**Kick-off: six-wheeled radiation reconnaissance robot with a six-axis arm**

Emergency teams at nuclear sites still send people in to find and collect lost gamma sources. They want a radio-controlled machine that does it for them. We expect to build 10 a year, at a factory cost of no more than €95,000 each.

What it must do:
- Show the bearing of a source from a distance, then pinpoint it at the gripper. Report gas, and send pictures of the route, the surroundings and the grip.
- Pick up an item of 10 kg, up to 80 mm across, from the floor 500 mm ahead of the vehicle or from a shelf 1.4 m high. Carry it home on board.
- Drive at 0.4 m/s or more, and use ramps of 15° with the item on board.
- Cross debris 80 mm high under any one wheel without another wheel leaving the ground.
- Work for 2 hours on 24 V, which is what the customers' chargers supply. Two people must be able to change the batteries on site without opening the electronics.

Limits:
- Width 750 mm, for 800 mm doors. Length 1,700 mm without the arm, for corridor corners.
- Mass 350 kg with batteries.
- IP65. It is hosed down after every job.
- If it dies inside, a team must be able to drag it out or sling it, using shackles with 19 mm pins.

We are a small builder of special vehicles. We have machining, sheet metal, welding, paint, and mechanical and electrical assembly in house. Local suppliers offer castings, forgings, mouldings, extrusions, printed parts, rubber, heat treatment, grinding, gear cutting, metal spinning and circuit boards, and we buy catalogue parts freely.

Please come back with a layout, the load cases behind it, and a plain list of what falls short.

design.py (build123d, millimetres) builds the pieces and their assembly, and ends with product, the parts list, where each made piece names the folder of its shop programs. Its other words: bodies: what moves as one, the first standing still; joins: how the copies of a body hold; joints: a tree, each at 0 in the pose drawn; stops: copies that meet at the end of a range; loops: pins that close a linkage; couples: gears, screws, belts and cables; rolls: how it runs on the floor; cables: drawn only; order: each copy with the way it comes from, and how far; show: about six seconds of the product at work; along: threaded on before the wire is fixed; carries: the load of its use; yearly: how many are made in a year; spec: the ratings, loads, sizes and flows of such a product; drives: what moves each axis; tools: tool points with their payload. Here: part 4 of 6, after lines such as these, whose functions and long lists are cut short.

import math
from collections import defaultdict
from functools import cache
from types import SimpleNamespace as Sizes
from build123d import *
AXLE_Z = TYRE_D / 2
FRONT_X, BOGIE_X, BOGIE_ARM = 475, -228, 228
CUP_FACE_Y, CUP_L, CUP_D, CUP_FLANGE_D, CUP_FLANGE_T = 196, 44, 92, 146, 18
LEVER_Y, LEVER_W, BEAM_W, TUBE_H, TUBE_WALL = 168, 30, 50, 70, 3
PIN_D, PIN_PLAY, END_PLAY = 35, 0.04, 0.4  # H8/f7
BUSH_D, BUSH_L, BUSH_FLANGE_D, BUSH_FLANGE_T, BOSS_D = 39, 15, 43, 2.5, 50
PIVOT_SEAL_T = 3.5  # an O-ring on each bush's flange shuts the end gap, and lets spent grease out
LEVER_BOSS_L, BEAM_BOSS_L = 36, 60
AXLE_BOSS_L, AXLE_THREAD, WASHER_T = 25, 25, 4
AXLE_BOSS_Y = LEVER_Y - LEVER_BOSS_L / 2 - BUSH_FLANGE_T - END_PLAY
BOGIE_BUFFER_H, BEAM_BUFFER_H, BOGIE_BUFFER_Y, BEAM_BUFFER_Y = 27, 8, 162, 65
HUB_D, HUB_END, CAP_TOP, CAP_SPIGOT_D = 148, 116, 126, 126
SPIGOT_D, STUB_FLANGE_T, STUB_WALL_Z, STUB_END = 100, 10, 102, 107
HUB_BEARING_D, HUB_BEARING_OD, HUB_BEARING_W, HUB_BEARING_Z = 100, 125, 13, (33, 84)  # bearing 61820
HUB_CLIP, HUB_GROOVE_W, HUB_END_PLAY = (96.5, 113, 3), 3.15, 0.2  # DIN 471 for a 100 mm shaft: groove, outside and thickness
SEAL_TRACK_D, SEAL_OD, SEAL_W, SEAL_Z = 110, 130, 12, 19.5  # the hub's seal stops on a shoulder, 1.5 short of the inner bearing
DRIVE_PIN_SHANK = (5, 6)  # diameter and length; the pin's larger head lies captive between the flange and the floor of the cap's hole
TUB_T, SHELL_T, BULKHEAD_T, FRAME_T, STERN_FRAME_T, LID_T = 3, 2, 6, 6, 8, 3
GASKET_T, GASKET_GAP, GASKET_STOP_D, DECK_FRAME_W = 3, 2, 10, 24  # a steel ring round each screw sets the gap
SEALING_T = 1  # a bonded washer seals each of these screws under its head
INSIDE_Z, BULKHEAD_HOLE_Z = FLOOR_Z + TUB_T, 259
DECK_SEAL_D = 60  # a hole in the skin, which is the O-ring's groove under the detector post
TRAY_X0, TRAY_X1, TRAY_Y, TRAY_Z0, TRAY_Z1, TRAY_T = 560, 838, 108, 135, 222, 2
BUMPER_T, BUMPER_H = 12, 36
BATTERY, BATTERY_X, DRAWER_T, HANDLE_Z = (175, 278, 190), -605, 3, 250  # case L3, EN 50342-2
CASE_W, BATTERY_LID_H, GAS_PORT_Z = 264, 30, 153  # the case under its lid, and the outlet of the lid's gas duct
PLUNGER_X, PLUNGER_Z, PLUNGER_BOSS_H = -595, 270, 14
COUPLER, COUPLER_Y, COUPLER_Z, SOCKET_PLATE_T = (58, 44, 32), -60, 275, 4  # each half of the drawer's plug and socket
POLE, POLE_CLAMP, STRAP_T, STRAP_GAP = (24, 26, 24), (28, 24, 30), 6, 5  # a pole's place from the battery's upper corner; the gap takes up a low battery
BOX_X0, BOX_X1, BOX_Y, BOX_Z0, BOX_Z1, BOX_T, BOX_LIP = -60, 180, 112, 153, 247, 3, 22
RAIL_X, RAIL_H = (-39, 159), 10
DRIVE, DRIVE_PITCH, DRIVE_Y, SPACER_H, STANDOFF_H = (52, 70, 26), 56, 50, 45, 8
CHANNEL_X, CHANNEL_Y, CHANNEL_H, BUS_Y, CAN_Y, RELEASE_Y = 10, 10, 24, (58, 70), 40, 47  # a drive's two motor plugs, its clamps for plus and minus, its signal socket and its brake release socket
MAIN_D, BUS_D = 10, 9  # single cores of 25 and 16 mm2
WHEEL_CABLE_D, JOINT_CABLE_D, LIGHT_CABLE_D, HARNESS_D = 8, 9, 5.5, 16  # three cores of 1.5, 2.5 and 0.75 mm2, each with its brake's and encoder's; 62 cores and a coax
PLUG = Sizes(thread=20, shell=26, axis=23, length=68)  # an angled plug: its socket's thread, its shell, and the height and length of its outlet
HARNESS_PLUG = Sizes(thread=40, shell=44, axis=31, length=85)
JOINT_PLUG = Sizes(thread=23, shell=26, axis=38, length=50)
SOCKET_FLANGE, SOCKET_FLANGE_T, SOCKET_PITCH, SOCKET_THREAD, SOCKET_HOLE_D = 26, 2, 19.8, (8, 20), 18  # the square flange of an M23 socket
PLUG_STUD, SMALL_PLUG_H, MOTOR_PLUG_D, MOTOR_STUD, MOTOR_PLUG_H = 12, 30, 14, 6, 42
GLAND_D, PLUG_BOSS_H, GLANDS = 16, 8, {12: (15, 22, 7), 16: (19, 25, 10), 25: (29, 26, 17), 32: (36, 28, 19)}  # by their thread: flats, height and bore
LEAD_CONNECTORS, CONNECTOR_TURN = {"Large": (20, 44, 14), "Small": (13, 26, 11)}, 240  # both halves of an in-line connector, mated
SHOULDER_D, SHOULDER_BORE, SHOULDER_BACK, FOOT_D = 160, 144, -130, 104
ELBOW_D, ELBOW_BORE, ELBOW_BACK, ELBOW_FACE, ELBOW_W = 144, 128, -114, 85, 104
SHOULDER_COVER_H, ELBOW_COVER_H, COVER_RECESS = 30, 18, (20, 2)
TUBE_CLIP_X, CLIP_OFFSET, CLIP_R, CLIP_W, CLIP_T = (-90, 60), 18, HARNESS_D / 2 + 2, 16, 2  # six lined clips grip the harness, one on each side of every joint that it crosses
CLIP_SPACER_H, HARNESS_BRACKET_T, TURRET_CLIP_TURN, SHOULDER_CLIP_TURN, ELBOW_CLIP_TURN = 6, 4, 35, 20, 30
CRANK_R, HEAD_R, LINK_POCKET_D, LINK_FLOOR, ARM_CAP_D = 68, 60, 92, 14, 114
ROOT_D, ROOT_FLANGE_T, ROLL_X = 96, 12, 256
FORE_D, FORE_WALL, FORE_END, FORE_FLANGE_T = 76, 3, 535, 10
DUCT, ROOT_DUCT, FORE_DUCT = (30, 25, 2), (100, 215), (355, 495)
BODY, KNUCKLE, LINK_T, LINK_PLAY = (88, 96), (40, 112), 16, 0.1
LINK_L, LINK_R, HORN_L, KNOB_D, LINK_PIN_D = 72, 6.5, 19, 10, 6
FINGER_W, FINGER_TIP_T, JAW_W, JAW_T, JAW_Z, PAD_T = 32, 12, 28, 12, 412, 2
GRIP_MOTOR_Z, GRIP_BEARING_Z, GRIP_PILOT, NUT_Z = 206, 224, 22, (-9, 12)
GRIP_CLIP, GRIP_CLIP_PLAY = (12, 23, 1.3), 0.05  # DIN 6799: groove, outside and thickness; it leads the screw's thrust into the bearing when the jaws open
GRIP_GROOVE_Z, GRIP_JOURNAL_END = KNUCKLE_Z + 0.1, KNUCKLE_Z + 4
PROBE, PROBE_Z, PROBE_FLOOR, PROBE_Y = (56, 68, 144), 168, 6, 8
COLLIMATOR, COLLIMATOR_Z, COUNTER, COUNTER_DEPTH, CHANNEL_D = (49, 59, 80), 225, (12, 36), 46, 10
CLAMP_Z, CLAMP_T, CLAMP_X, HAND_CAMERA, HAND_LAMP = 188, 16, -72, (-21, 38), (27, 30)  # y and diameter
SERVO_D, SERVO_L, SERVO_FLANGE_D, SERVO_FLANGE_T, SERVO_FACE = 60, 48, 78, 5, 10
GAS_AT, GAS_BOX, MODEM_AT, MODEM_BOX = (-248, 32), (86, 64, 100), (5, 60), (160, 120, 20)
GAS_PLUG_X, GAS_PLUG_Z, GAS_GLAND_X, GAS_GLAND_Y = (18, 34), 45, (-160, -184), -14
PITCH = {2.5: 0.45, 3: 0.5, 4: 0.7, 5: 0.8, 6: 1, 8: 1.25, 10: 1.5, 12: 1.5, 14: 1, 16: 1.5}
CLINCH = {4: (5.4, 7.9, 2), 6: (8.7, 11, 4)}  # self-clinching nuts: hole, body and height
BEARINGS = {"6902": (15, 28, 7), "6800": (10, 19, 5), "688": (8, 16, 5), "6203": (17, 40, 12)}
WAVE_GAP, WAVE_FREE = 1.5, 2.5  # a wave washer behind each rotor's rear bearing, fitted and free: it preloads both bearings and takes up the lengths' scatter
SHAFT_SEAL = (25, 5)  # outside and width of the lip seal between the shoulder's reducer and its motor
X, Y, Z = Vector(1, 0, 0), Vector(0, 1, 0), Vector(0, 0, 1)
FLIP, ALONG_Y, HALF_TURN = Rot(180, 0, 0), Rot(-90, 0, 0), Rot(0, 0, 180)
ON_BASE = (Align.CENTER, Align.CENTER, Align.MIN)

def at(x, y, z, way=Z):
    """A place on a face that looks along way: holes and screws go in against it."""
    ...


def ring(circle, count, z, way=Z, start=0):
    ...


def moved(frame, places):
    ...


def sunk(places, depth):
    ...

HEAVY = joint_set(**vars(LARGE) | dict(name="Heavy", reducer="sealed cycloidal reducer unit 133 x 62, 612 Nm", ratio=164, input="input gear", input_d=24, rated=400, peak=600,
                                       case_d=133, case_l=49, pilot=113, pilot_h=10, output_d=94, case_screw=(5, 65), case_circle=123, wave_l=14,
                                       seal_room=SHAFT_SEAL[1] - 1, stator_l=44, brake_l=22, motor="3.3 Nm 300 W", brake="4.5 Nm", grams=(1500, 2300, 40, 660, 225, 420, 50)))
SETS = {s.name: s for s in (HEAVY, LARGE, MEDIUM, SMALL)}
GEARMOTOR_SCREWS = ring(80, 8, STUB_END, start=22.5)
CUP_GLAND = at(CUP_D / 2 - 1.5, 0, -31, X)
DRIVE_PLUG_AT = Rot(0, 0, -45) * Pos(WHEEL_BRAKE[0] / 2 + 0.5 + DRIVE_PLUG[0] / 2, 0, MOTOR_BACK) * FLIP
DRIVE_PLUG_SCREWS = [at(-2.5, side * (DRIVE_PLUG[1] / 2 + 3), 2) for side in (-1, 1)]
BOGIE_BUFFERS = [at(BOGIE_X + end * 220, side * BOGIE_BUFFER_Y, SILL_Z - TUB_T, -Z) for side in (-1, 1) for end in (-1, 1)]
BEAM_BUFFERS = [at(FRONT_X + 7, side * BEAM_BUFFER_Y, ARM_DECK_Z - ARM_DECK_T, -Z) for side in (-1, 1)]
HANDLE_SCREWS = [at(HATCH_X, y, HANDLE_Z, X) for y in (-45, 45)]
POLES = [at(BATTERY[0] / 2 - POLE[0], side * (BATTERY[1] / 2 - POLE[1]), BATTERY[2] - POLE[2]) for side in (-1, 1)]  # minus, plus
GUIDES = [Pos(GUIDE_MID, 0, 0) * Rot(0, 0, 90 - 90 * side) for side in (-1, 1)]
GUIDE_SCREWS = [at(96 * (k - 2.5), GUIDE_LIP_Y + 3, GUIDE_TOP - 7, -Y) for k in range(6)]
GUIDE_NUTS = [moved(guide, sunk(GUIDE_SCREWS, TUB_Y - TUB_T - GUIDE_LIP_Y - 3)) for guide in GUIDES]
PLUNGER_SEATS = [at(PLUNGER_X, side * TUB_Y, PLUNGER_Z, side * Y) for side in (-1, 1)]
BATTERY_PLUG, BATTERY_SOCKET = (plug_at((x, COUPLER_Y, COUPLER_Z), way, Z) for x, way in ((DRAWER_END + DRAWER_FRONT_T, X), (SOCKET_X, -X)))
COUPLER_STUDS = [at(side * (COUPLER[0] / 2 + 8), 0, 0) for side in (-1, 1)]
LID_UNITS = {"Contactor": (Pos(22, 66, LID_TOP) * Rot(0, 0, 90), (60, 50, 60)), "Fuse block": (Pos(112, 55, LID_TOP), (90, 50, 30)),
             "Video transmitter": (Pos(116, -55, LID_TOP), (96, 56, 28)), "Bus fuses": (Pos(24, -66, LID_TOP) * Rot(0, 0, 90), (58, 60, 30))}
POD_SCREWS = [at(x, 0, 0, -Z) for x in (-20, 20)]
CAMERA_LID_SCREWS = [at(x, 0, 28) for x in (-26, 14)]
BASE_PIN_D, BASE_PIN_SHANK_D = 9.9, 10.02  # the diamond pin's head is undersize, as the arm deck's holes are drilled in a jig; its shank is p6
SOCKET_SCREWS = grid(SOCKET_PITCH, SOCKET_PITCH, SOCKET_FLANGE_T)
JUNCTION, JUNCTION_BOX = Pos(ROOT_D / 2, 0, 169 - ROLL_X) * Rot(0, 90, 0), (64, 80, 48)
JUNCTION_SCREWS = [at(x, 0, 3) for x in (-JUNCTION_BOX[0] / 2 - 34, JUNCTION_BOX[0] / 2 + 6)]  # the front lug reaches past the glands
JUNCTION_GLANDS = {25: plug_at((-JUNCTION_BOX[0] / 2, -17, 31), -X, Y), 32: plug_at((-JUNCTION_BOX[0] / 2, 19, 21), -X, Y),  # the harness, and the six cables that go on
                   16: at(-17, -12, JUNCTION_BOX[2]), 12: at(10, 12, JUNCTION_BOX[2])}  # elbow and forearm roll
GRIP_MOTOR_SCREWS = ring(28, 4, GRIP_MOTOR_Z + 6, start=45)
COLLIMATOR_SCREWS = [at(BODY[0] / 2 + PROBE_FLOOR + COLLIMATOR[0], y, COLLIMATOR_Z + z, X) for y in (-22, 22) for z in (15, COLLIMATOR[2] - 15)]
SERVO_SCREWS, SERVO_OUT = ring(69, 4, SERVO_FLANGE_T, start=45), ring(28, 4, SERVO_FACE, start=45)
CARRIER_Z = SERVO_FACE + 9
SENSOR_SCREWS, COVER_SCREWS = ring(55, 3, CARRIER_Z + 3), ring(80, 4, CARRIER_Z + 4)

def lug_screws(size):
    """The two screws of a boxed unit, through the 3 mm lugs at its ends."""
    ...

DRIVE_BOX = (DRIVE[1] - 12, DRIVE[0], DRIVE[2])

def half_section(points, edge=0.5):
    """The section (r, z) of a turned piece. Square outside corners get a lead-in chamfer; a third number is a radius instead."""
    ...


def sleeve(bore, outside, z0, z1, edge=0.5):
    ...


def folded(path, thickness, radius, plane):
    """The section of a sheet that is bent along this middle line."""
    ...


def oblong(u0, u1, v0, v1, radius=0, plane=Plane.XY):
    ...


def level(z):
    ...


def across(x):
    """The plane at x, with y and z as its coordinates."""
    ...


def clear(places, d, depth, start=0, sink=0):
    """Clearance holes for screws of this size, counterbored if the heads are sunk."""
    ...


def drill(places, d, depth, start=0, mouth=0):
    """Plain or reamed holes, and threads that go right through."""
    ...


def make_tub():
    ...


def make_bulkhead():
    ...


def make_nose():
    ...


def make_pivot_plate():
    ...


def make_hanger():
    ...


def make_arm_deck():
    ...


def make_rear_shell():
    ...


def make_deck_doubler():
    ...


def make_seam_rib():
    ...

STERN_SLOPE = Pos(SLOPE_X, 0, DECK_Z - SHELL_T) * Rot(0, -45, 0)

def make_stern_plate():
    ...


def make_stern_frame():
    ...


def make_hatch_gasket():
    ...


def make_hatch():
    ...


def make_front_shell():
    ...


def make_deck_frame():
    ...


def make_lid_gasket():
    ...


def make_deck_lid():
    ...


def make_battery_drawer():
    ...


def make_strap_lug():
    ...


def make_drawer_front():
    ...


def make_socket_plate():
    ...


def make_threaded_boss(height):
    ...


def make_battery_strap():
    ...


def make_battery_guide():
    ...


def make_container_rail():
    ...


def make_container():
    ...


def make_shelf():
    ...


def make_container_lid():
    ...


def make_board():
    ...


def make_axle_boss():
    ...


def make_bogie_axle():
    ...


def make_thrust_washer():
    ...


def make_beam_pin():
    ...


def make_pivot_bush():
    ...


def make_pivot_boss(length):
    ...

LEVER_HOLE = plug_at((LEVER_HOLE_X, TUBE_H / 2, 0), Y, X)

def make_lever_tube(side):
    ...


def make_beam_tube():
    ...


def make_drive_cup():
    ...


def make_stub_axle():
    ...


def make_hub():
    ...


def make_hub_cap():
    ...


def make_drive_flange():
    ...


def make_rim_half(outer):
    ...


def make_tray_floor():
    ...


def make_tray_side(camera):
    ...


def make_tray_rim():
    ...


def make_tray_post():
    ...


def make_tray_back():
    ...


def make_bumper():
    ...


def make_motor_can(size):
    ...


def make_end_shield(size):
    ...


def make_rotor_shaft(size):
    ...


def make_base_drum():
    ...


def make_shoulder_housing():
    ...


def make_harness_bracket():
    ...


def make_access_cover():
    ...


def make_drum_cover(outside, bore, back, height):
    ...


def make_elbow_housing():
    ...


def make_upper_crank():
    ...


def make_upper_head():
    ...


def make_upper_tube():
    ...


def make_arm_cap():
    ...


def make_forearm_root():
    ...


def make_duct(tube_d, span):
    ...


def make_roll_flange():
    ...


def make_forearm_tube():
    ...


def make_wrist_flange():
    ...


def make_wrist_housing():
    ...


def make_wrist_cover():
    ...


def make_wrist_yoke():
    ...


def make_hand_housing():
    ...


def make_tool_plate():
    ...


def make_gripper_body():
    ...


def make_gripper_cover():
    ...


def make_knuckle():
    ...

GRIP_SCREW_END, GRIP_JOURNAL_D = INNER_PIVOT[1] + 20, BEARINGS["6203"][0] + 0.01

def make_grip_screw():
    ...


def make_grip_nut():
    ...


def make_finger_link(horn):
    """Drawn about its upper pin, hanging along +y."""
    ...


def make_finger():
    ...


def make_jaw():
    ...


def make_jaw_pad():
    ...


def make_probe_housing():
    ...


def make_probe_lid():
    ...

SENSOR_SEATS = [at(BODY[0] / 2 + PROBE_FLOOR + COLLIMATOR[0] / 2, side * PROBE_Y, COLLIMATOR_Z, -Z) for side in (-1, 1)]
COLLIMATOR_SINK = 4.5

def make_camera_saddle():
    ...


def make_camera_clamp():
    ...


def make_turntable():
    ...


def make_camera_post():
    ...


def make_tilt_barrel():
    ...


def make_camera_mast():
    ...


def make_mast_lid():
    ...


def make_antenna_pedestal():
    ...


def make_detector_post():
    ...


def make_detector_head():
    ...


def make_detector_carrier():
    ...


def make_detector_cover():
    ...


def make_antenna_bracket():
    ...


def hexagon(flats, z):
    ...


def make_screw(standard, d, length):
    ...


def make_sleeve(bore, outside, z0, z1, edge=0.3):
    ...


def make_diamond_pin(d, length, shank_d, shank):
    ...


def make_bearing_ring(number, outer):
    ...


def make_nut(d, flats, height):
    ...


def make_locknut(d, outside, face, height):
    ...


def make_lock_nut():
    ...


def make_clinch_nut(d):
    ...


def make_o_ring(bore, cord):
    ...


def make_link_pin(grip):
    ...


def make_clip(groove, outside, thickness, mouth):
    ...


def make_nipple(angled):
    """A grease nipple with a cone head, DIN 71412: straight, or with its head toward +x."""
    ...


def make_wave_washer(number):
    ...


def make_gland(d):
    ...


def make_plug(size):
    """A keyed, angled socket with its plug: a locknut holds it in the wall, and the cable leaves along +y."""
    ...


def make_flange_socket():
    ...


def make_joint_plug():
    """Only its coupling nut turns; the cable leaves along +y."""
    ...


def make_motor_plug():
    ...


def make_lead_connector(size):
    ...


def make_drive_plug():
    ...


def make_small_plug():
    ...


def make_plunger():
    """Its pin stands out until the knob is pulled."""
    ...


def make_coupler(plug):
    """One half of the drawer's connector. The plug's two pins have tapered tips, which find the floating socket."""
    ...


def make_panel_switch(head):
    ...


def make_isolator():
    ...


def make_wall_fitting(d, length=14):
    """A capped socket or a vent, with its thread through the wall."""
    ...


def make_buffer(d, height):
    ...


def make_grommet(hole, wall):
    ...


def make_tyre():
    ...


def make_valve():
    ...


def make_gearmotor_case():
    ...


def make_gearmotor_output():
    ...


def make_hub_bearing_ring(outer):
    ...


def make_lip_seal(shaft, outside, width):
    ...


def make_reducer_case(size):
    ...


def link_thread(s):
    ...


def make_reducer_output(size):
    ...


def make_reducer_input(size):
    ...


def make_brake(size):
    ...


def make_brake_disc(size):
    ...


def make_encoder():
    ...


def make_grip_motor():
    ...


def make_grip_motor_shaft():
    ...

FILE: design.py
def make_servo_case():
    with BuildPart() as part:
        revolve(half_section([(5, -SERVO_L), (SERVO_D / 2, -SERVO_L), (SERVO_D / 2, 0), (SERVO_FLANGE_D / 2, 0), (SERVO_FLANGE_D / 2, SERVO_FLANGE_T), (20.1, SERVO_FLANGE_T), (20.1, -6), (5, -6)]), Axis.Z)
        clear(SERVO_SCREWS, 4, SERVO_FLANGE_T)
    return part.part


def make_servo_output():
    with BuildPart() as part:
        revolve(sleeve(10, 40, -5.9, SERVO_FACE), Axis.Z)
        drill(SERVO_OUT, 4, 10)
    return part.part


def make_boxed_unit(size, holes=None):
    holes = holes or lug_screws(size)
    with BuildPart() as part:
        extrude(oblong(-size[0] / 2, size[0] / 2, -size[1] / 2, size[1] / 2, 5), size[2])
        chamfer(part.edges().group_by(Axis.Z)[-1], 2)
        extrude(oblong(holes[0].position.X - 5, holes[1].position.X + 5, -8, 8, 3), 3)
        clear(holes, 4, 3)
    return part.part


def make_junction_box():
    case = make_boxed_unit(JUNCTION_BOX, JUNCTION_SCREWS)
    with BuildPart() as part:  # the harness's cores are spliced and potted in it; every cable that leaves has its plug at its other end
        add(case)
        for d, place in JUNCTION_GLANDS.items():
            flats, height, _ = GLANDS[d]
            extrude(place * hexagon(flats, -3), height - 3)
            with Locations(place):
                Cylinder(0.42 * flats, height, align=ON_BASE)
    return part.part


def make_servo_drive():
    case, top = make_boxed_unit(DRIVE_BOX), DRIVE[2]
    with BuildPart() as part:  # two motor plugs at its inner end; on top, sockets for the signals and the brake release, and two clamps that the bus runs through
        add(case)
        for y in (-CHANNEL_X, CHANNEL_X):
            extrude(oblong(CHANNEL_Y - DRIVE_Y - 6, 3 - DRIVE_BOX[0] / 2, y - 5.5, y + 5.5, 2, level(CHANNEL_H)), -14)
        extrude(oblong(CAN_Y - DRIVE_Y - 5, BUS_Y[1] - DRIVE_Y + 7, -8, 8, 2, level(top)), 13)
        for y, d in ((CAN_Y, 4), (RELEASE_Y, 4), (BUS_Y[0], BUS_D), (BUS_Y[1], BUS_D)):
            drill([at(y - DRIVE_Y, 8, top + 6, Y)], d + 0.2, 16)
    return part.part


def make_gas_detector():
    case = make_boxed_unit(GAS_BOX)
    with BuildPart() as part:  # with two angled plugs
        add(case)
        for x in GAS_PLUG_X:
            with Locations(at(x, -GAS_BOX[1] / 2, GAS_PLUG_Z, -Y)):
                Cylinder(7, GAS_AT[1] - GAS_BOX[1] / 2 - GAS_GLAND_Y + 7, align=ON_BASE)
            with Locations((x, GAS_GLAND_Y - GAS_AT[1], GAS_PLUG_Z)):
                Cylinder(5.5, 22, align=ON_BASE)
    return part.part


def make_pod(length, width, height, shift=0, lid=()):
    """A sealed camera or lamp that looks along +x, with two M4 threads in its underside."""
    with BuildPart() as part:
        extrude(oblong(-width / 2, width / 2, 0, height, width / 4, across(shift - length / 2)), length - 12)
        with Locations(at(shift + length / 2 - 12, 0, height / 2, X)):
            Cylinder(min(width, height) / 2 - 1, 12, align=ON_BASE)
        drill([at(shift + length / 2, 0, height / 2, X)], min(width, height) - 8, 4)
        drill(POD_SCREWS, 4, 9)
        if lid:
            drill(lid, 3, 7)
    return part.part


def make_barrel_unit(d, back, front):
    """A round camera or lamp that looks along +z, with its cable gland behind."""
    with BuildPart() as part:
        revolve(half_section([(0, back - 30), (5, back - 30), (8, back - 22), (8, back), (d / 2, back), (d / 2, front), (d / 2 - 4, front), (d / 2 - 4, front - 4), (0, front - 4)], 1), Axis.Z)
    return part.part


def make_battery():
    x, lid = BATTERY[0] / 2, BATTERY[2] - BATTERY_LID_H
    with BuildPart() as part:
        extrude(oblong(-x, x, -CASE_W / 2, CASE_W / 2, 6), lid)
        chamfer(part.edges().group_by(Axis.Z)[0], 3)
        extrude(oblong(-x, x, -BATTERY[1] / 2, BATTERY[1] / 2, 6, level(lid)), BATTERY_LID_H)
        extrude(oblong(-6, 6, -BATTERY[1] / 2, -CASE_W / 2, 0, level(lid)), GAS_PORT_Z - lid - 4)  # the gas duct's elbow
        with Locations(*POLES):
            Box(2 * POLE[0], 2 * POLE[1], POLE[2], align=ON_BASE, mode=Mode.SUBTRACT)
            Cylinder(9, 18, align=ON_BASE)
    return part.part


def make_pole_clamp():
    x, y = POLE_CLAMP[0] / 2, POLE_CLAMP[1] / 2
    with BuildPart() as part:
        extrude(oblong(-x, x, -y, y, 4), POLE_CLAMP[2])
        drill([at(0, 0, 0, -Z)], 18, 19)
    return part.part


def make_handle():
    y = HANDLE_SCREWS[1].position.Y
    with BuildPart() as part:
        extrude(folded([(-y, 0), (-y, 34), (y, 34), (y, 0)], 14, 6, Plane.YZ), 8, both=True)
        drill([at(0, side * y, 0, -Z) for side in (-1, 1)], 8, 14)
    return part.part


def make_spacer():
    with BuildPart() as part:
        extrude(hexagon(7, 0), SPACER_H)
        Cylinder(2, 6, align=(Align.CENTER, Align.CENTER, Align.MAX))
        drill([at(0, 0, SPACER_H)], 4, 9)
    return part.part


def make_antenna():
    with BuildPart() as part:
        revolve(half_section([(0, -16), (8, -16), (8, 0), (12, 0), (12, 236, 5), (0, 236)]), Axis.Z)
    return part.part


def make_video_antenna():
    with BuildPart() as part:
        revolve(half_section([(0, -11), (6, -11), (6, 0), (20, 0), (27, 12), (27, 52, 22), (0, 52)]), Axis.Z)
    return part.part


def make_collimator():
    with BuildPart() as part:  # both counters lie wholly in it, behind 15 of lead or more, which passes a sixth of caesium 137's rays, and look out through their channels
        extrude(oblong(-COLLIMATOR[1] / 2, COLLIMATOR[1] / 2, COLLIMATOR_Z, COLLIMATOR_Z + COLLIMATOR[2], 12.5, across(BODY[0] / 2 + PROBE_FLOOR)), COLLIMATOR[0])
        drill(SENSOR_SEATS, COUNTER[0] + 0.1, COUNTER_DEPTH)
        drill(SENSOR_SEATS, CHANNEL_D, COLLIMATOR[2])
        clear(COLLIMATOR_SCREWS, 4, COLLIMATOR[0], sink=COLLIMATOR_SINK)
    return part.part


def make_deck_sensor():
    with BuildPart() as part:  # four counters round an absorber
        revolve(half_section([(0, CARRIER_Z), (32, CARRIER_Z), (32, CARRIER_Z + 3), (12, CARRIER_Z + 3), (12, CARRIER_Z + 160), (0, CARRIER_Z + 160)]), Axis.Z)
        with Locations(*ring(38, 4, CARRIER_Z + 3, start=45)):
            Cylinder(7.5, 150, align=ON_BASE)
        clear(SENSOR_SCREWS, 3, 3)
    return part.part


def make_harness_clip():
    with BuildPart() as part:  # drawn shut on the harness
        extrude(oblong(-CLIP_W / 2, CLIP_W / 2, -7, CLIP_OFFSET + 3, 2), CLIP_T)
        with Locations(at(-CLIP_W / 2, CLIP_OFFSET, CLIP_R + 0.5, X)):
            Cylinder(CLIP_R, CLIP_W, align=ON_BASE)
            Cylinder(HARNESS_D / 2, CLIP_W, align=ON_BASE, mode=Mode.SUBTRACT)
        clear([at(0, 0, CLIP_T)], 4, CLIP_T)
    return part.part


# The parts list

SHAPES, PIECES = {}, {}
ORANGE, WHITE, BLACK = "#d9790f paint", "#e6e8ec paint", "#1b1b1d plastic"
STEEL, ALLOY, SHEET_ALLOY, STAINLESS = "mild steel S235", "aluminium 6061-T6", "aluminium 5052-H32", "stainless steel 303"


def made(name, material, finish, maker, *args, **more):
    SHAPES[name] = cache(lambda: maker(*args))
    PIECES[name] = {"folder": name.lower().replace(" ", "_"), "material": material, "finish": finish, **more}


def bought(name, what, maker, *args, **more):
    SHAPES[name] = cache(lambda: maker(*args))
    PIECES[name] = {"bought": what, **more}


def threads(places, d, depth, start=0, male=False, pitch=None):
    point = lambda place, z: [round(v, 3) for v in (place * Pos(0, 0, -z)).position]
    return [{"male": male, "d": d, "pitch": pitch or PITCH[d], "from": point(place, start), "to": point(place, start + depth)} for place in places]


def stud(d, length, pitch=None):
    return threads([Location()], d, length, male=True, pitch=pitch)


for piece, maker in {"Tub": make_tub, "Bulkhead": make_bulkhead, "Nose": make_nose, "Pivot plate": make_pivot_plate, "Hanger": make_hanger, "Arm deck": make_arm_deck,
                     "Rear shell": make_rear_shell, "Deck doubler": make_deck_doubler, "Stern plate": make_stern_plate, "Stern frame": make_stern_frame,
                     "Front shell": make_front_shell, "Deck frame": make_deck_frame, "Seam rib": make_seam_rib, "Socket plate": make_socket_plate, "Container rail": make_container_rail,
                     "Axle boss": make_axle_boss, "Beam tube": make_beam_tube, "Drive cup": make_drive_cup, "Tray floor": make_tray_floor,
                     "Tray rim": make_tray_rim, "Tray back": make_tray_back, "Tray post": make_tray_post}.items():
    made(piece, STEEL, ORANGE, maker)
made("Lever tube", STEEL, ORANGE, make_lever_tube, -1)
made("Left lever tube", STEEL, ORANGE, make_lever_tube, 1)
made("Plug boss", STEEL, ORANGE, make_threaded_boss, PLUG_BOSS_H)
made("Plunger boss", STEEL, ORANGE, make_threaded_boss, PLUNGER_BOSS_H)
made("Right tray side", STEEL, ORANGE, make_tray_side, True)
made("Left tray side", STEEL, ORANGE, make_tray_side, False)
made("Lever boss", STEEL, ORANGE, make_pivot_boss, LEVER_BOSS_L)
made("Beam boss", STEEL, ORANGE, make_pivot_boss, BEAM_BOSS_L)
made("Deck lid", SHEET_ALLOY, ORANGE, make_deck_lid)
made("Hatch", STEEL, ORANGE, make_hatch)
made("Lid gasket", "foam", "black rubber", make_lid_gasket)
made("Hatch gasket", "foam", "black rubber", make_hatch_gasket)
made("Battery drawer", STEEL, ORANGE, make_battery_drawer)
made("Drawer front", STEEL, ORANGE, make_drawer_front)
made("Strap lug", STEEL, ORANGE, make_strap_lug)
made("Battery guide", "acetal (POM)", BLACK, make_battery_guide)
made("Battery strap", STEEL, "black paint", make_battery_strap)
made("Container", SHEET_ALLOY, "aluminium", make_container)
made("Shelf", SHEET_ALLOY, "aluminium", make_shelf)
made("Container lid", SHEET_ALLOY, "aluminium", make_container_lid)
made("Controller board", "FR4", "green plastic", make_board)
made("Supply board", "FR4", "green plastic", make_board)
made("Bogie axle", "alloy steel 42CrMo4", "blackened steel", make_bogie_axle)
made("Beam pin", "alloy steel 42CrMo4", "blackened steel", make_beam_pin)
made("Thrust washer", STAINLESS, "stainless steel", make_thrust_washer)
made("Pivot bush", "phosphor bronze", "bronze", make_pivot_bush)
made("Stub axle", "steel C45", "blackened steel", make_stub_axle)
made("Hub", ALLOY, ORANGE, make_hub)
made("Hub cap", ALLOY, ORANGE, make_hub_cap)
made("Drive flange", "alloy steel 42CrMo4", "blackened steel", make_drive_flange)
made("Rim half", "steel DC01", ORANGE, make_rim_half, True)
made("Inner rim half", "steel DC01", ORANGE, make_rim_half, False)
for piece, maker in {"Base drum": make_base_drum, "Shoulder housing": make_shoulder_housing, "Elbow housing": make_elbow_housing, "Upper crank": make_upper_crank,
                     "Upper head": make_upper_head, "Upper tube": make_upper_tube, "Arm cap": make_arm_cap, "Forearm root": make_forearm_root, "Roll flange": make_roll_flange,
                     "Forearm tube": make_forearm_tube, "Wrist flange": make_wrist_flange, "Wrist housing": make_wrist_housing, "Wrist cover": make_wrist_cover,
                     "Wrist yoke": make_wrist_yoke, "Hand housing": make_hand_housing, "Tool plate": make_tool_plate, "Gripper body": make_gripper_body,
                     "Probe housing": make_probe_housing, "Camera saddle": make_camera_saddle, "Camera clamp": make_camera_clamp, "Turntable": make_turntable,
                     "Camera post": make_camera_post, "Tilt barrel": make_tilt_barrel, "Camera mast": make_camera_mast, "Antenna pedestal": make_antenna_pedestal,
                     "Detector post": make_detector_post, "Detector head": make_detector_head, "Detector carrier": make_detector_carrier, "Detector cover": make_detector_cover}.items():
    made(piece, ALLOY, WHITE, maker)
for piece, maker in {"Access cover": make_access_cover, "Gripper cover": make_gripper_cover, "Probe lid": make_probe_lid, "Mast lid": make_mast_lid, "Antenna bracket": make_antenna_bracket}.items():
    made(piece, SHEET_ALLOY, WHITE, maker)
made("Harness bracket", STEEL, WHITE, make_harness_bracket)
made("Shoulder cover", ALLOY, WHITE, make_drum_cover, SHOULDER_D, SHOULDER_BORE, SHOULDER_BACK, SHOULDER_COVER_H)
made("Elbow cover", ALLOY, WHITE, make_drum_cover, ELBOW_D, ELBOW_BORE, ELBOW_BACK, ELBOW_COVER_H)
made("Root duct", "PVC", "#e6e8ec plastic", make_duct, ROOT_D, ROOT_DUCT)
made("Forearm duct", "PVC", "#e6e8ec plastic", make_duct, FORE_D, FORE_DUCT)
made("Knuckle", "aluminium 7075-T6", "#45423f paint", make_knuckle)
made("Finger", "aluminium 7075-T6", "#45423f paint", make_finger)
made("Finger crank", "alloy steel 42CrMo4", "blackened steel", make_finger_link, True)
made("Finger link", "alloy steel 42CrMo4", "blackened steel", make_finger_link, False)
made("Jaw", STAINLESS, "blackened steel", make_jaw)
made("Jaw pad", "rubber NBR", "black rubber", make_jaw_pad)
made("Grip screw", STAINLESS, "stainless steel", make_grip_screw, threads=threads([at(0, 0, GRIP_SCREW_END)], 10, GRIP_SCREW_END - GRIP_JOURNAL_END - 3, male=True))
made("Grip nut", "phosphor bronze", "bronze", make_grip_nut, threads=threads([at(0, 0, NUT_Z[1])], 10, NUT_Z[1] - NUT_Z[0]))

for s in SETS.values():
    n = s.name
    made(f"{n} motor can", ALLOY, "aluminium", make_motor_can, n)
    made(f"{n} rotor shaft", STAINLESS, "stainless steel", make_rotor_shaft, n)
    reducer = f"{s.reducer}, {abs(s.ratio)}:1, with output bearing"
    motor, brake = f"frameless brushless motor {s.stator_d} x {s.stator_l}, 24 V {s.motor}", f"spring-applied brake 24 V {s.brake}"
    bought(f"{n} reducer case", reducer, make_reducer_case, n, finish="blackened steel", material="steel", grams=s.grams[0])
    bought(f"{n} reducer output", reducer, make_reducer_output, n, finish="steel", material="steel", grams=s.grams[1], threads=threads(s.link_screws, s.link_screw[0], link_thread(s), s.link_floor))
    bought(f"{n} {s.input}", reducer, make_reducer_input, n, finish="steel", material="steel", grams=s.grams[2])
    bought(f"{n} stator", motor, make_sleeve, s.stator_bore, s.stator_d, s.wall_z - 1 - s.stator_l, s.wall_z - 1, 0.5, finish="copper", material="steel", grams=s.grams[3])
    bought(f"{n} rotor", motor, make_sleeve, s.rotor_bore, s.stator_bore - 1, s.can_z + 5, s.wall_z - 3, 0.5, finish="steel", material="steel", grams=s.grams[4])
    bought(f"{n} brake", brake, make_brake, n, finish="zinc steel", material="steel", grams=s.grams[5], threads=threads(s.encoder_screws, 2.5, 5, 2))
    bought(f"{n} brake disc", brake, make_brake_disc, n, finish="steel", material="steel", grams=s.grams[6])
    if n == s.kin:
        made(f"{n} end shield", ALLOY, "aluminium", make_end_shield, n)
        bought(f"{n} wave washer", f"wave spring washer for a bearing of {s.bearing_d} mm, {WAVE_FREE} high when free, {2 * s.bearing_d} N at {WAVE_GAP}", make_wave_washer, s.bearing,
               finish="steel", material="spring steel", grams=round(s.bearing_d ** 2 / 2400, 2), flexible=True)
        bought(f"{n} seal", f"lip seal {s.output_d} x {s.pilot} x {s.ledge - 4} FKM", make_lip_seal, s.output_d, s.pilot, s.ledge - 4, finish="black rubber", material="rubber FKM", grams=s.output_d // 5)
bought("Shaft seal", f"lip seal {HEAVY.bore} x {SHAFT_SEAL[0]} x {SHAFT_SEAL[1]} FKM", make_lip_seal, HEAVY.bore, *SHAFT_SEAL, finish="black rubber", material="rubber FKM", grams=3)
for number in BEARINGS:
    bought(f"Inner ring {number}", f"BEARING {number}", make_bearing_ring, number, False)
    bought(f"Outer ring {number}", f"BEARING {number}", make_bearing_ring, number, True)
for d, length in ((3, 10), (4, 12), (10, 20)):
    bought(f"Dowel {d}", f"ISO2338 {d}x{length}", make_sleeve, 0, d, 0, length, d / 10)
for d, length, shank, grams in ((3, 10, (3, 6), 0.5), (4, 12, (4, 6), 1), (6, 12, DRIVE_PIN_SHANK, 2), (10, 20, (10, 10), 10)):
    bought(f"Diamond pin {d}", f"locating pin with a diamond head, hardened, {d} x {length}, shank {shank[0]} m6 x {shank[1]}", make_diamond_pin, d, length, *shank,
           finish="stainless steel", material="stainless steel 420", grams=grams)
bought(f"Diamond pin {BASE_PIN_D}", f"locating pin with a diamond head, hardened, {BASE_PIN_D} x 20, shank 10 p6 x 10", make_diamond_pin, BASE_PIN_D, 20, BASE_PIN_SHANK_D, 10,
       finish="stainless steel", material="stainless steel 420", grams=10)
for bore in (SPIGOT_D, LINK_POCKET_D, CAP_SPIGOT_D, ELBOW_BORE, SHOULDER_BORE):
    bought(f"O ring {bore - 3}", f"ORING {bore - 3}x2", make_o_ring, bore - 3, 2)
bought("Deck O ring", f"ORING {DECK_SEAL_D - 6}x2.5", make_o_ring, DECK_SEAL_D - 6, 2.5)
bought("Pivot seal", f"ORING {BUSH_FLANGE_D}x{PIVOT_SEAL_T}", make_o_ring, BUSH_FLANGE_D, PIVOT_SEAL_T)
bought("Grease nipple", "grease nipple DIN 71412 A M6", make_nipple, False, finish="stainless steel", material="stainless steel", grams=3, threads=stud(6, 5.5))
bought("Angled grease nipple", "grease nipple DIN 71412 C M6", make_nipple, True, finish="stainless steel", material="stainless steel", grams=8, threads=stud(6, 5.5))
bought("Sealing washer", f"self-centring bonded sealing washer M6, 11 x {SEALING_T}, with EPDM lip", make_sleeve, 6.1, 11, 0, SEALING_T, 0, finish="stainless steel", material="stainless steel", grams=0.5)
for d in CLINCH:
    bought(f"Clinch nut M{d}", f"CLINCH M{d}", make_clinch_nut, d)
bought("Clinch stud", "STUD M6x16", make_sleeve, 0, 6, 0, 16, 0)
bought("Lock nut", "ISO7040 M6", make_lock_nut)
ENCODER = "multi-turn absolute magnetic encoder 5 V"
GEARMOTOR = "planetary geared flat brushless motor 90 mm, 24 V 250 W, 80:1, 75 Nm, with two-stage head of size 090, splined shaft, 1 Nm spring brake, encoder and keyed socket"
HUB_BEARING, SERVO = "deep groove ball bearing 61820-2RS C3, 100 x 125 x 13", "hollow-shaft servo actuator 24 V 20 W, 6 Nm, IP65, with flange seal, slip ring, brake and encoder"
GRIP_MOTOR = "planetary geared flat motor 36 mm, 24 V 30 W, 36:1, with encoder"
bought("Encoder", ENCODER, make_encoder, finish=BLACK, material="PBT", grams=14)
bought("Encoder disc", ENCODER, make_sleeve, 4, 15, -6.8, -3.2, finish="steel", material="steel", grams=4)
bought("Wheel gearmotor", GEARMOTOR, make_gearmotor_case, finish="black paint", material="steel", grams=3800,
       threads=threads(GEARMOTOR_SCREWS, 5, 12, STUB_END - STUB_WALL_Z) + threads(moved(DRIVE_PLUG_AT, DRIVE_PLUG_SCREWS), 2.5, 5, 2))
bought("Wheel gearmotor shaft", GEARMOTOR, make_gearmotor_output, finish="steel", material="steel", grams=170)
bought("Hub inner ring", HUB_BEARING, make_hub_bearing_ring, False, finish="steel", material="steel", grams=120)
bought("Hub outer ring", HUB_BEARING, make_hub_bearing_ring, True, finish="steel", material="steel", grams=200)
bought("Hub seal", f"lip seal {SEAL_TRACK_D} x {SEAL_OD} x {SEAL_W} FKM", make_lip_seal, SEAL_TRACK_D, SEAL_OD, SEAL_W, finish="black rubber", material="rubber FKM", grams=75)
bought("Hub circlip", f"circlip DIN 471, {HUB_BEARING_D} x {HUB_CLIP[2]}", make_clip, *HUB_CLIP, 8, finish="blackened steel", material="spring steel", grams=54)
bought("Axle locknut", "self-locking bearing locknut M25 x 1.5", make_locknut, AXLE_THREAD, 38, 32, 9, finish="stainless steel", material="stainless steel", grams=35, threads=threads([at(0, 0, 9)], AXLE_THREAD, 9, pitch=1.5))
bought("Tyre", "cultivator tyre 4.00-9 with tube and flap, 420 x 106, chevron tread", make_tyre, finish="black rubber", material="rubber NR", grams=3600)
bought("Valve", "valve of the tyre's tube, 8 mm stem, with cap", make_valve, finish="black rubber", material="rubber EPDM", grams=8)
bought("Bogie buffer", "polyurethane buffer 25 x 27, 90 Shore A, with M6 stud", make_buffer, 25, BOGIE_BUFFER_H, finish="black rubber", material="rubber PU", grams=22, threads=stud(6, 8))
bought("Beam buffer", "polyurethane buffer 30 x 8 with M6 stud", make_buffer, 30, BEAM_BUFFER_H, finish="black rubber", material="rubber PU", grams=16, threads=stud(6, 8))
for piece, hole, wall, grams in (("Small grommet", 20, BOX_T, 1), ("Lid grommet", 44, BOX_T, 3)):
    bought(piece, f"grommet for a {hole} mm hole in {wall} mm", make_grommet, hole, wall, finish="black rubber", material="rubber EPDM", grams=grams)
bought("Gland", "GLAND M12", make_gland, 12, finish=BLACK)
bought("Wheel gland", f"GLAND M{GLAND_D}", make_gland, GLAND_D, finish=BLACK)
bought("Plug", "keyed angled bulkhead socket and plug, size M23, IP67, 3 x 20 A and 12 signals, M20 mounting thread", make_plug, PLUG, finish="nickel", material="brass", grams=190,
       threads=stud(PLUG.thread, PLUG_STUD, 1.5))
bought("Bulkhead nut", "locknut M20 x 1.5", make_nut, PLUG.thread, 24, 4, finish="nickel", material="brass", grams=6, threads=threads([at(0, 0, 4)], PLUG.thread, 4, pitch=1.5))
coupling = lambda male: threads([at(0, 0, SOCKET_THREAD[1])], JOINT_PLUG.thread, SOCKET_THREAD[1] - SOCKET_THREAD[0], male=male, pitch=1)
bought("Flange socket", "keyed flange socket M23 with gasket, IP67, 3 x 20 A and 12 signals", make_flange_socket, finish="nickel", material="brass", grams=35, threads=coupling(True))
bought("Joint plug", "keyed angled plug M23, IP67, 3 x 20 A and 12 signals", make_joint_plug, finish="black paint", material="zinc", grams=120, threads=coupling(False))

bought("Motor plug", "keyed socket and plug, size M15, IP67, 3 x 14 A and 9 signals, M14 mounting thread", make_motor_plug, finish="black paint", material="brass", grams=45, threads=stud(MOTOR_PLUG_D, MOTOR_STUD))
bought("Small plug", "keyed bulkhead plug and socket M12, IP67, 8 x 2 A", make_small_plug, finish="black paint", material="brass", grams=25, threads=stud(12, 8))
for (n, size), amperes, grams in zip(LEAD_CONNECTORS.items(), (20, 8), (16, 5)):
    bought(f"{n} lead connector", f"keyed, latching in-line connector on an adhesive pad, 3 x {amperes} A and 8 signals", make_lead_connector, size, finish=BLACK, material="PA6", grams=grams)
bought("Drive plug", "keyed rectangular plug with side outlet, 3 x 20 A and 8 signals", make_drive_plug, finish=BLACK, material="PBT", grams=9)
bought("Harness plug", "keyed angled bulkhead plug and socket M40, IP67, 3 x 20 A, 12 x 7.5 A, 47 signals and coax", make_plug, HARNESS_PLUG, finish="black paint", material="aluminium", grams=320,
       threads=stud(HARNESS_PLUG.thread, PLUG_STUD, 1.5))
bought("Harness plug nut", "locknut M40 x 1.5", make_nut, HARNESS_PLUG.thread, 46, 5, finish="nickel", material="brass", grams=24, threads=threads([at(0, 0, 5)], HARNESS_PLUG.thread, 5, pitch=1.5))
bought("Plug nut", "ISO4035 M16x1.5", make_nut, 16, 24, 8)
bought("Switch nut", "locknut M22 x 1.5", make_nut, 22, 27, 5, finish="nickel", material="brass", grams=10, threads=threads([at(0, 0, 5)], 22, 5, pitch=1.5))
bought("Stop button", "latching emergency stop button 22 mm, two break contacts, 24 V 3 A, IP67", make_panel_switch, "mushroom", finish="#3a1210 plastic", material="PA6", grams=60, threads=stud(22, 14, 1.5))
bought("Release switch", "key selector switch 22 mm, eight positions, two poles, 24 V 6 A, IP67", make_panel_switch, "key", finish=BLACK, material="PA6", grams=70, threads=stud(22, 14, 1.5))
bought("Release button", "momentary push button 22 mm, 24 V 6 A, IP67", make_panel_switch, "button", finish="yellow plastic", material="PA6", grams=40, threads=stud(22, 14, 1.5))
bought("Main switch", "battery isolator switch 24 V 150 A, IP67, with flange gasket and two M10 studs", make_isolator, finish="red plastic", material="PA6", grams=260)
bought("Battery", "sealed AGM battery 12 V 70 Ah, case L3, with central gas outlet", make_battery, finish="#aab2bd plastic", material="PP", grams=21000)
bought("Pole clamp", "battery pole clamp with insulating cover", make_pole_clamp, finish=BLACK, material="brass", grams=70)
bought("Pole fuse", "battery pole clamp with 125 A fuse and insulating cover", make_pole_clamp, finish="red plastic", material="brass", grams=95)
for piece, plug in (("Battery plug", True), ("Battery socket", False)):
    bought(piece, f"blind-mating two-pole drawer {'plug' if plug else 'socket, floating'}, 150 A, touch-proof, with 6 mm of axial tolerance", make_coupler, plug, finish="red plastic", material="PC", grams=130)
bought("Plunger", "indexing plunger M16 x 1.5, 8 mm pin, sealed", make_plunger, finish="stainless steel", material="stainless steel", grams=60, threads=stud(GLAND_D, 15))
bought("Battery vent", "hose vent M12 x 1.5 with side barb, flame arrester and rain cap", make_wall_fitting, 12, 24, finish=BLACK, material="PA6", grams=5, threads=stud(12, 12))
bought("Bumper", f"rubber edge strip {BUMPER_H} x {BUMPER_T}, {2 * TRAY_Y} long", make_bumper, finish="black rubber", material="rubber EPDM", grams=105)
bought("Charging socket", "charging socket 24 V 16 A, M22, with screw cap, IP67", make_wall_fitting, 22, finish=BLACK, material="PA6", grams=40, threads=stud(22, 14, 1.5))
bought("Breather", "membrane vent M12 x 1.5 with O-ring, IP67", make_wall_fitting, 12, finish=BLACK, material="PA6", grams=3, threads=stud(12, 14))
bought("Breather nut", "ISO4035 M12x1.5", make_nut, 12, 18, 6)
bought("Gasket stop", f"spacer ring 6.4 x {GASKET_STOP_D} x {GASKET_GAP}", make_sleeve, 6.4, GASKET_STOP_D, 0, GASKET_GAP, 0, finish="stainless steel", material="stainless steel", grams=1)
bought("Handle", "bow handle 90 mm, M8", make_handle, finish=BLACK, material="PA6", grams=45, threads=threads([at(0, screw.position.Y, 0, -Z) for screw in HANDLE_SCREWS], 8, 14))
bought("Spacer", "hexagon spacer M4 x 45, male and female", make_spacer, finish="nickel", material="brass", grams=14, threads=stud(4, 6) + threads([at(0, 0, SPACER_H)], 4, 9))
bought("Standoff", f"STANDOFF M3x{STANDOFF_H + BOX_T}", make_sleeve, 3, 4.2, 0, STANDOFF_H + BOX_T, 0)
bought("Servo drive", "two-channel brushless servo drive 24 V, 2 x 20 A, CAN, with safe torque off, and brake outputs that also take an outside 24 V through diodes", make_servo_drive, finish="#2d4a7a paint", material="aluminium", grams=140)
bought("Contactor", "contactor 24 V coil, 150 A", make_boxed_unit, LID_UNITS["Contactor"][1], finish=BLACK, material="PBT", grams=430)
bought("Fuse block", "fuse block 32 V with minus bus, 100 A main fuse, a 5 A branch, and separate ways of 20 A and 7.5 A", make_boxed_unit, LID_UNITS["Fuse block"][1], finish=BLACK, material="PBT", grams=260)
bought("Bus fuses", "fuse holder 32 V with minus bus, two 80 A fuses and a 5 A branch", make_boxed_unit, LID_UNITS["Bus fuses"][1], finish=BLACK, material="PBT", grams=190)
bought("Video transmitter", "video transmitter 12 V 6 W, with three camera sockets that each pass on their own 12 V feed, and two logic inputs that select one", make_boxed_unit, LID_UNITS["Video transmitter"][1], finish="aluminium", material="aluminium", grams=240)
bought("Radio modem", "radio modem 12 V 5 W, RS-485, IP67, with base gasket", make_boxed_unit, MODEM_BOX, finish=WHITE, material="aluminium", grams=600)
bought("Gas detector", "gas detector 12 V 4 W, RS-485, IP65", make_gas_detector, finish=WHITE, material="aluminium", grams=900)
bought("Junction box", "junction box IP67, with glands M25, M32 for six cables, M16 and M12", make_junction_box, finish=WHITE, material="aluminium", grams=330)
pod_threads = threads(POD_SCREWS, 4, 9)
bought("Driving camera", "video camera 12 V 2 W, IP67", make_pod, 84, 28, 28, 0, CAMERA_LID_SCREWS, finish=BLACK, material="aluminium", grams=130,
       threads=pod_threads + threads(CAMERA_LID_SCREWS, 3, 7))
bought("Headlamp", "LED lamp 12 V 6 W, IP67", make_pod, 90, 28, 28, finish=BLACK, material="aluminium", grams=120, threads=pod_threads)
bought("Survey camera", "zoom video camera 12 V 5 W, RS-485, IP67", make_pod, 110, 60, 60, 22, finish="#4a4f55 paint", material="aluminium", grams=520, threads=pod_threads)
bought("Survey lamp", "LED spot lamp 12 V 8 W, IP67", make_pod, 100, 36, 36, 22, finish=BLACK, material="aluminium", grams=170, threads=pod_threads)
bought("Gripper camera", "round video camera 38 mm, 12 V 2 W, IP67", make_barrel_unit, HAND_CAMERA[1], 138, 256, finish="#5b5a5c paint", material="stainless steel", grams=230)
bought("Gripper lamp", "round LED lamp 30 mm, 12 V 3 W, IP67", make_barrel_unit, HAND_LAMP[1], 150, 240, finish=BLACK, material="aluminium", grams=90)
bought("Collimator", "twin-channel lead collimator for 12 mm counters, 49 x 59 x 80, hard lead with steel screw sleeves", make_collimator, finish="dark grey paint", material="lead", grams=2250)
bought("Gamma sensor", "scintillation counter module 12 x 36, 12 V, with a 10 x 10 crystal at its tip", make_sleeve, 0, COUNTER[0], -COUNTER_DEPTH, COUNTER[1] - COUNTER_DEPTH, finish="aluminium",
       material="aluminium", grams=12)
bought("Deck sensor", "four-element gamma detector with absorber, 12 V 2 W", make_deck_sensor, finish="aluminium", material="lead", grams=1150)
bought("Antenna", "glass fibre rod antenna 24 x 236 with spring foot", make_antenna, finish=WHITE, material="glass fibre", grams=140, threads=stud(16, 16))
bought("Video antenna", "dome antenna 54 mm", make_video_antenna, finish=WHITE, material="ASA", grams=70, threads=stud(12, 11))
bought("Grip motor", GRIP_MOTOR, make_grip_motor, finish="steel", material="steel", grams=240, threads=threads(GRIP_MOTOR_SCREWS, 3, 6, 6))
bought("Grip motor shaft", GRIP_MOTOR, make_grip_motor_shaft, finish="steel", material="steel", grams=6)
bought("Servo", SERVO, make_servo_case, finish=WHITE, material="aluminium", grams=480)
bought("Servo flange", SERVO, make_servo_output, finish="steel", material="steel", grams=110, threads=threads(SERVO_OUT, 4, 10))
for piece, grip in (("Knuckle pin", KNUCKLE[0]), ("Finger pin", FINGER_W)):
    bought(piece, f"hardened clevis pin {LINK_PIN_D} x {grip}, grooved for DIN 6799", make_link_pin, grip, finish="stainless steel", material="stainless steel 420", grams=grip // 4)
bought("Pin clip", "DIN6799 5", make_clip, 5, 11, 0.7, 4.2)
bought("Bearing clip", f"DIN6799 {GRIP_CLIP[0]}", make_clip, *GRIP_CLIP, 10.4)
bought("Harness clip", f"stainless P-clip with EPDM lining, grips {HARNESS_D - 1} to {HARNESS_D} mm", make_harness_clip, finish="stainless steel", material="stainless steel", grams=9)
bought("Clip spacer", f"spacer sleeve 4.3 x 9 x {CLIP_SPACER_H}", make_sleeve, 4.3, 9, -CLIP_SPACER_H, 0, 0, finish="stainless steel", material="stainless steel", grams=2)


# Where each copy goes, on which body, and in which order

PLACES, BODIES, JOINS, ORDER = defaultdict(list), defaultdict(list), [], []
JOINTS, STOPS, COUPLES, LOOPS, MOTORS, WHEELS = [], [], [], [], [], []
SCREW_NAMES = {"ISO4762": "Cap screw", "ISO7380": "Button screw", "ISO4017": "Hexagon bolt", "ISO4026": "Set screw"}


def numbers(vector):
    return [round(v, 4) for v in vector]


def way_of(frame, way=Z):
    return (frame * Pos(way)).position - frame.position


def fit(piece, body, *places):
    """Puts copies of a piece on a body, and gives their names."""
    names = [f"{piece}-{len(PLACES[piece]) + k + 1}" for k in range(len(places))]
    PLACES[piece] += places
    BODIES[body] += names
    return names


def put(copies, way=None, travel=200):
    """A step of assembly: the copies come in from that way."""
    return {"put": copies, "from": numbers(way), "travel": travel} if way else {"put": copies}


def group(name, steps, way=None, travel=300):
    return [{"group": name, "steps": steps}, put([f"@{name}"], way, travel)]


def join(how, first, *others):
    JOINS.extend([a, b, how] for a in first for other in others for b in other)


# Every screw that has no sealing washer is set in thread locker, which also seals the threads that go through a wall. Flanges, covers, the handle and the turntable's
# cable hole, where they have no gasket or O-ring, are bedded in liquid sealant; motor leads run in glass sleeving. None of these is drawn
def screws(size, body, places, frame=Location(), standard="ISO4762"):
    """Button screws are stainless; the others are of class 10.9, with zinc flake."""
    name = f"{SCREW_NAMES[standard]} M{size[0]}x{size[1]}"
    bought(name, f"{standard} M{size[0]}x{size[1]}", make_screw, standard, *size, finish="stainless steel" if standard == "ISO7380" else "zinc steel")
    return put(fit(name, body, *moved(frame, places)), way_of(frame * places[0]), size[1] + 10)


def buttons(size, body, places, frame=Location()):
    return screws(size, body, places, frame, "ISO7380")


def sealed_buttons(body, places, frame=Location()):
    """M6 screws that come out in service, each with its sealing washer."""
    return [put(fit("Sealing washer", body, *moved(frame, places)), way_of(frame * places[0]), 10), buttons((6, 12), body, sunk(places, -SEALING_T), frame)]


def gland(body, place, piece="Gland"):
    return put(fit(piece, body, place), way_of(place), 20)


def plug(body, place, piece):
    """A socket is screwed into its wall while the housing is still open and its tail of leads turns freely; the tail's contacts are then clicked into the lead connector."""
    return put(fit(piece, body, place), way_of(place), 20)


def flange_plug(body, place):
    """A socket whose tail is fed through its hole, and goes on without turning; then its plug."""
    return [put(fit("Flange socket", body, place), way_of(place), 20), screws((2.5, 6), body, SOCKET_SCREWS, place), put(fit("Joint plug", body, place), way_of(place), 20)]


def lead_connector(size, body, seat, place, way=None):
    """The connector between a unit's leads and the tail of its socket, stuck on where a finger reaches it."""
    copy = fit(f"{size} lead connector", body, place)
    join("glue", seat, copy)
    return put(copy, way or way_of(place), 60)


def harness_clip(body, place, length):
    return [put(fit("Harness clip", body, place), way_of(place), 30), buttons((4, length), body, [at(0, 0, CLIP_T)], place)]


def studs(sheet, body, places):
    """Studs pressed through a sheet until their heads are flush with these places."""
    copies = fit("Clinch stud", body, *[place * FLIP for place in places])
    join("press", sheet, copies)
    return put(copies, way_of(places[0]), 20)


def clinched(sheet, d, places, thickness):
    """Nuts pressed into the back of a sheet on the chassis, behind these places."""
    nuts = fit(f"Clinch nut M{d}", "chassis", *[place * FLIP for place in sunk(places, thickness)])
    join("press", sheet, nuts)
    return put(nuts, -way_of(places[0]), 10)


def hinge(name, on, moves, frame, limits=None, way=Z, **more):
    JOINTS.append({"name": name, "type": "hinge", "on": on, "moves": moves, "at": numbers(frame.position), "axis": numbers(way_of(frame, way)), **({"range": limits} if limits else {}), **more})


def bearing(number, housing, shaft, place, bonded=True):
    """A sealed ball bearing between two pieces, each given as (body, copies). Its outer ring is bonded, or else a sliding fit behind a cover or a spring."""
    outer, inner = fit(f"Outer ring {number}", housing[0], place), fit(f"Inner ring {number}", shaft[0], place)
    if bonded:
        join("glue", outer, housing[1])
    join("press", inner, shaft[1])
    return outer + inner


HERE = Location()


def hull():
    one = lambda piece, place=HERE: fit(piece, "chassis", place)
    tub, bulkhead, nose, plate, hanger, deck, socket_plate = map(one, ("Tub", "Bulkhead", "Nose", "Pivot plate", "Hanger", "Arm deck", "Socket plate"))
    rear, doubler, rib, stern, front, frame = map(one, ("Rear shell", "Deck doubler", "Seam rib", "Stern frame", "Front shell", "Deck frame"))
    slope, axle = one("Stern plate", STERN_SLOPE), one("Bogie axle", Pos(BOGIE_X, 0, AXLE_Z) * ALONG_Y)
    rails = fit("Container rail", "chassis", *[Pos(x, 0, INSIDE_Z) for x in RAIL_X])
    seats = [Pos(BOGIE_X, side * AXLE_BOSS_Y, AXLE_Z) * Rot(-90 * side, 0, 0) * Rot(0, 0, -90 * side) for side in (-1, 1)]
    bosses, plunger_bosses = fit("Axle boss", "chassis", *seats), fit("Plunger boss", "chassis", *PLUNGER_SEATS)
    join("weld", tub, bulkhead, rails, socket_plate, bosses, plunger_bosses, rear, front, stern)  # MIG, all seams continuous
    join("weld", nose, bulkhead, plate, deck)
    join("weld", deck, hanger, bulkhead)
    join("weld", rear, doubler, slope)
    join("weld", rib, rear, doubler, frame)
    join("weld", front, frame, bulkhead, rear)
    join("weld", stern, rear, slope)
    join("glue", axle, bosses)
    ORDER.extend([put(tub), clinched(tub, 6, BOGIE_BUFFERS, TUB_T), *[clinched(tub, 4, nuts, TUB_T) for nuts in GUIDE_NUTS], put(bulkhead, Z), put(rails, Z),
                  *[put([bosses[k], plunger_bosses[k]], side * Y, 60) for k, side in enumerate(SIDES)],
                  *group("socket plate", [put(socket_plate), studs(socket_plate, "chassis", moved(BATTERY_SOCKET, coupler_studs(SOCKET_PLATE_T)))], Z),
                  *group("nose", [put(nose), put(plate, X), put(deck, Z), put(hanger, -Z, 110)], X),  # a weldment of its own, whose two seats for the beam's pin are bored in one pass
                  *group("rear hood", [put(rear), put(doubler, -Z), put(rib, X, 40), put(slope, way_of(STERN_SLOPE))], Z), put(stern, -X), put(front, Z), put(frame, Z)])
    for guide in GUIDES:
        ORDER.extend([put(one("Battery guide", guide), -X, 560), buttons((4, 12), "chassis", GUIDE_SCREWS, guide)])
    ORDER.extend([put(fit("Bogie buffer", "chassis", *BOGIE_BUFFERS), -Z, 40), put(fit("Beam buffer", "chassis", *BEAM_BUFFERS), -Z, 40), *coupler("Battery socket", BATTERY_SOCKET),
                  put(axle, -Y, 450), screws((8, 10), "chassis", [seat * at(PIN_D / 2 - PIN_PLAY / 2 + 10, 0, -16, X) for seat in seats], standard="ISO4026")])


def coupler_studs(thickness):
    return [place * FLIP for place in sunk(COUPLER_STUDS, thickness)]


def coupler(piece, place):
    return [put(fit(piece, "chassis", place), way_of(place), 100), put(fit("Lock nut", "chassis", *moved(place, sunk(COUPLER_STUDS, -4))), way_of(place), 20)]


def wheel_frame(x, side, turn):
    return Pos(x, side * CUP_FACE_Y, AXLE_Z) * Rot(-90 * side, 0, 0) * Rot(0, 0, -side * turn)


def bushes(body, boss, frame, length):
    places = [frame * flip * Pos(0, 0, length / 2) for flip in (HERE, FLIP)]
    copies = fit("Pivot bush", body, *places)
    join("press", boss, copies)
    seals = fit("Pivot seal", body, *sunk(places, -(BUSH_FLANGE_T + END_PLAY) / 2))
    return [put([copy], way_of(place), 40) for ends in (copies, seals) for copy, place in zip(ends, places)]


CUP_TURN = {"rear": 0, "middle": -30, "front": 180}  # where each drive cup's cable leaves
VALVE_TURN = {"rear": -57, "middle": 210, "front": -92}
WHEEL_X = {"rear": BOGIE_X - BOGIE_ARM, "middle": BOGIE_X + BOGIE_ARM, "front": FRONT_X}
SIDES = {-1: "right", 1: "left"}


def cup_frame(which, side):
    return wheel_frame(WHEEL_X[which], side, CUP_TURN[which])


def wheel_gland(which, side):
    """Where a wheel's cable goes in. The rear wheel's enters on top of the lever, and runs through it."""
    return lever_frame(side) * LEVER_HOLE * Pos(0, 0, PLUG_BOSS_H) if which == "rear" else cup_frame(which, side) * CUP_GLAND


def lever_frame(side):
    return Pos(BOGIE_X, side * LEVER_Y, AXLE_Z) * Rot(90, 0, 0)
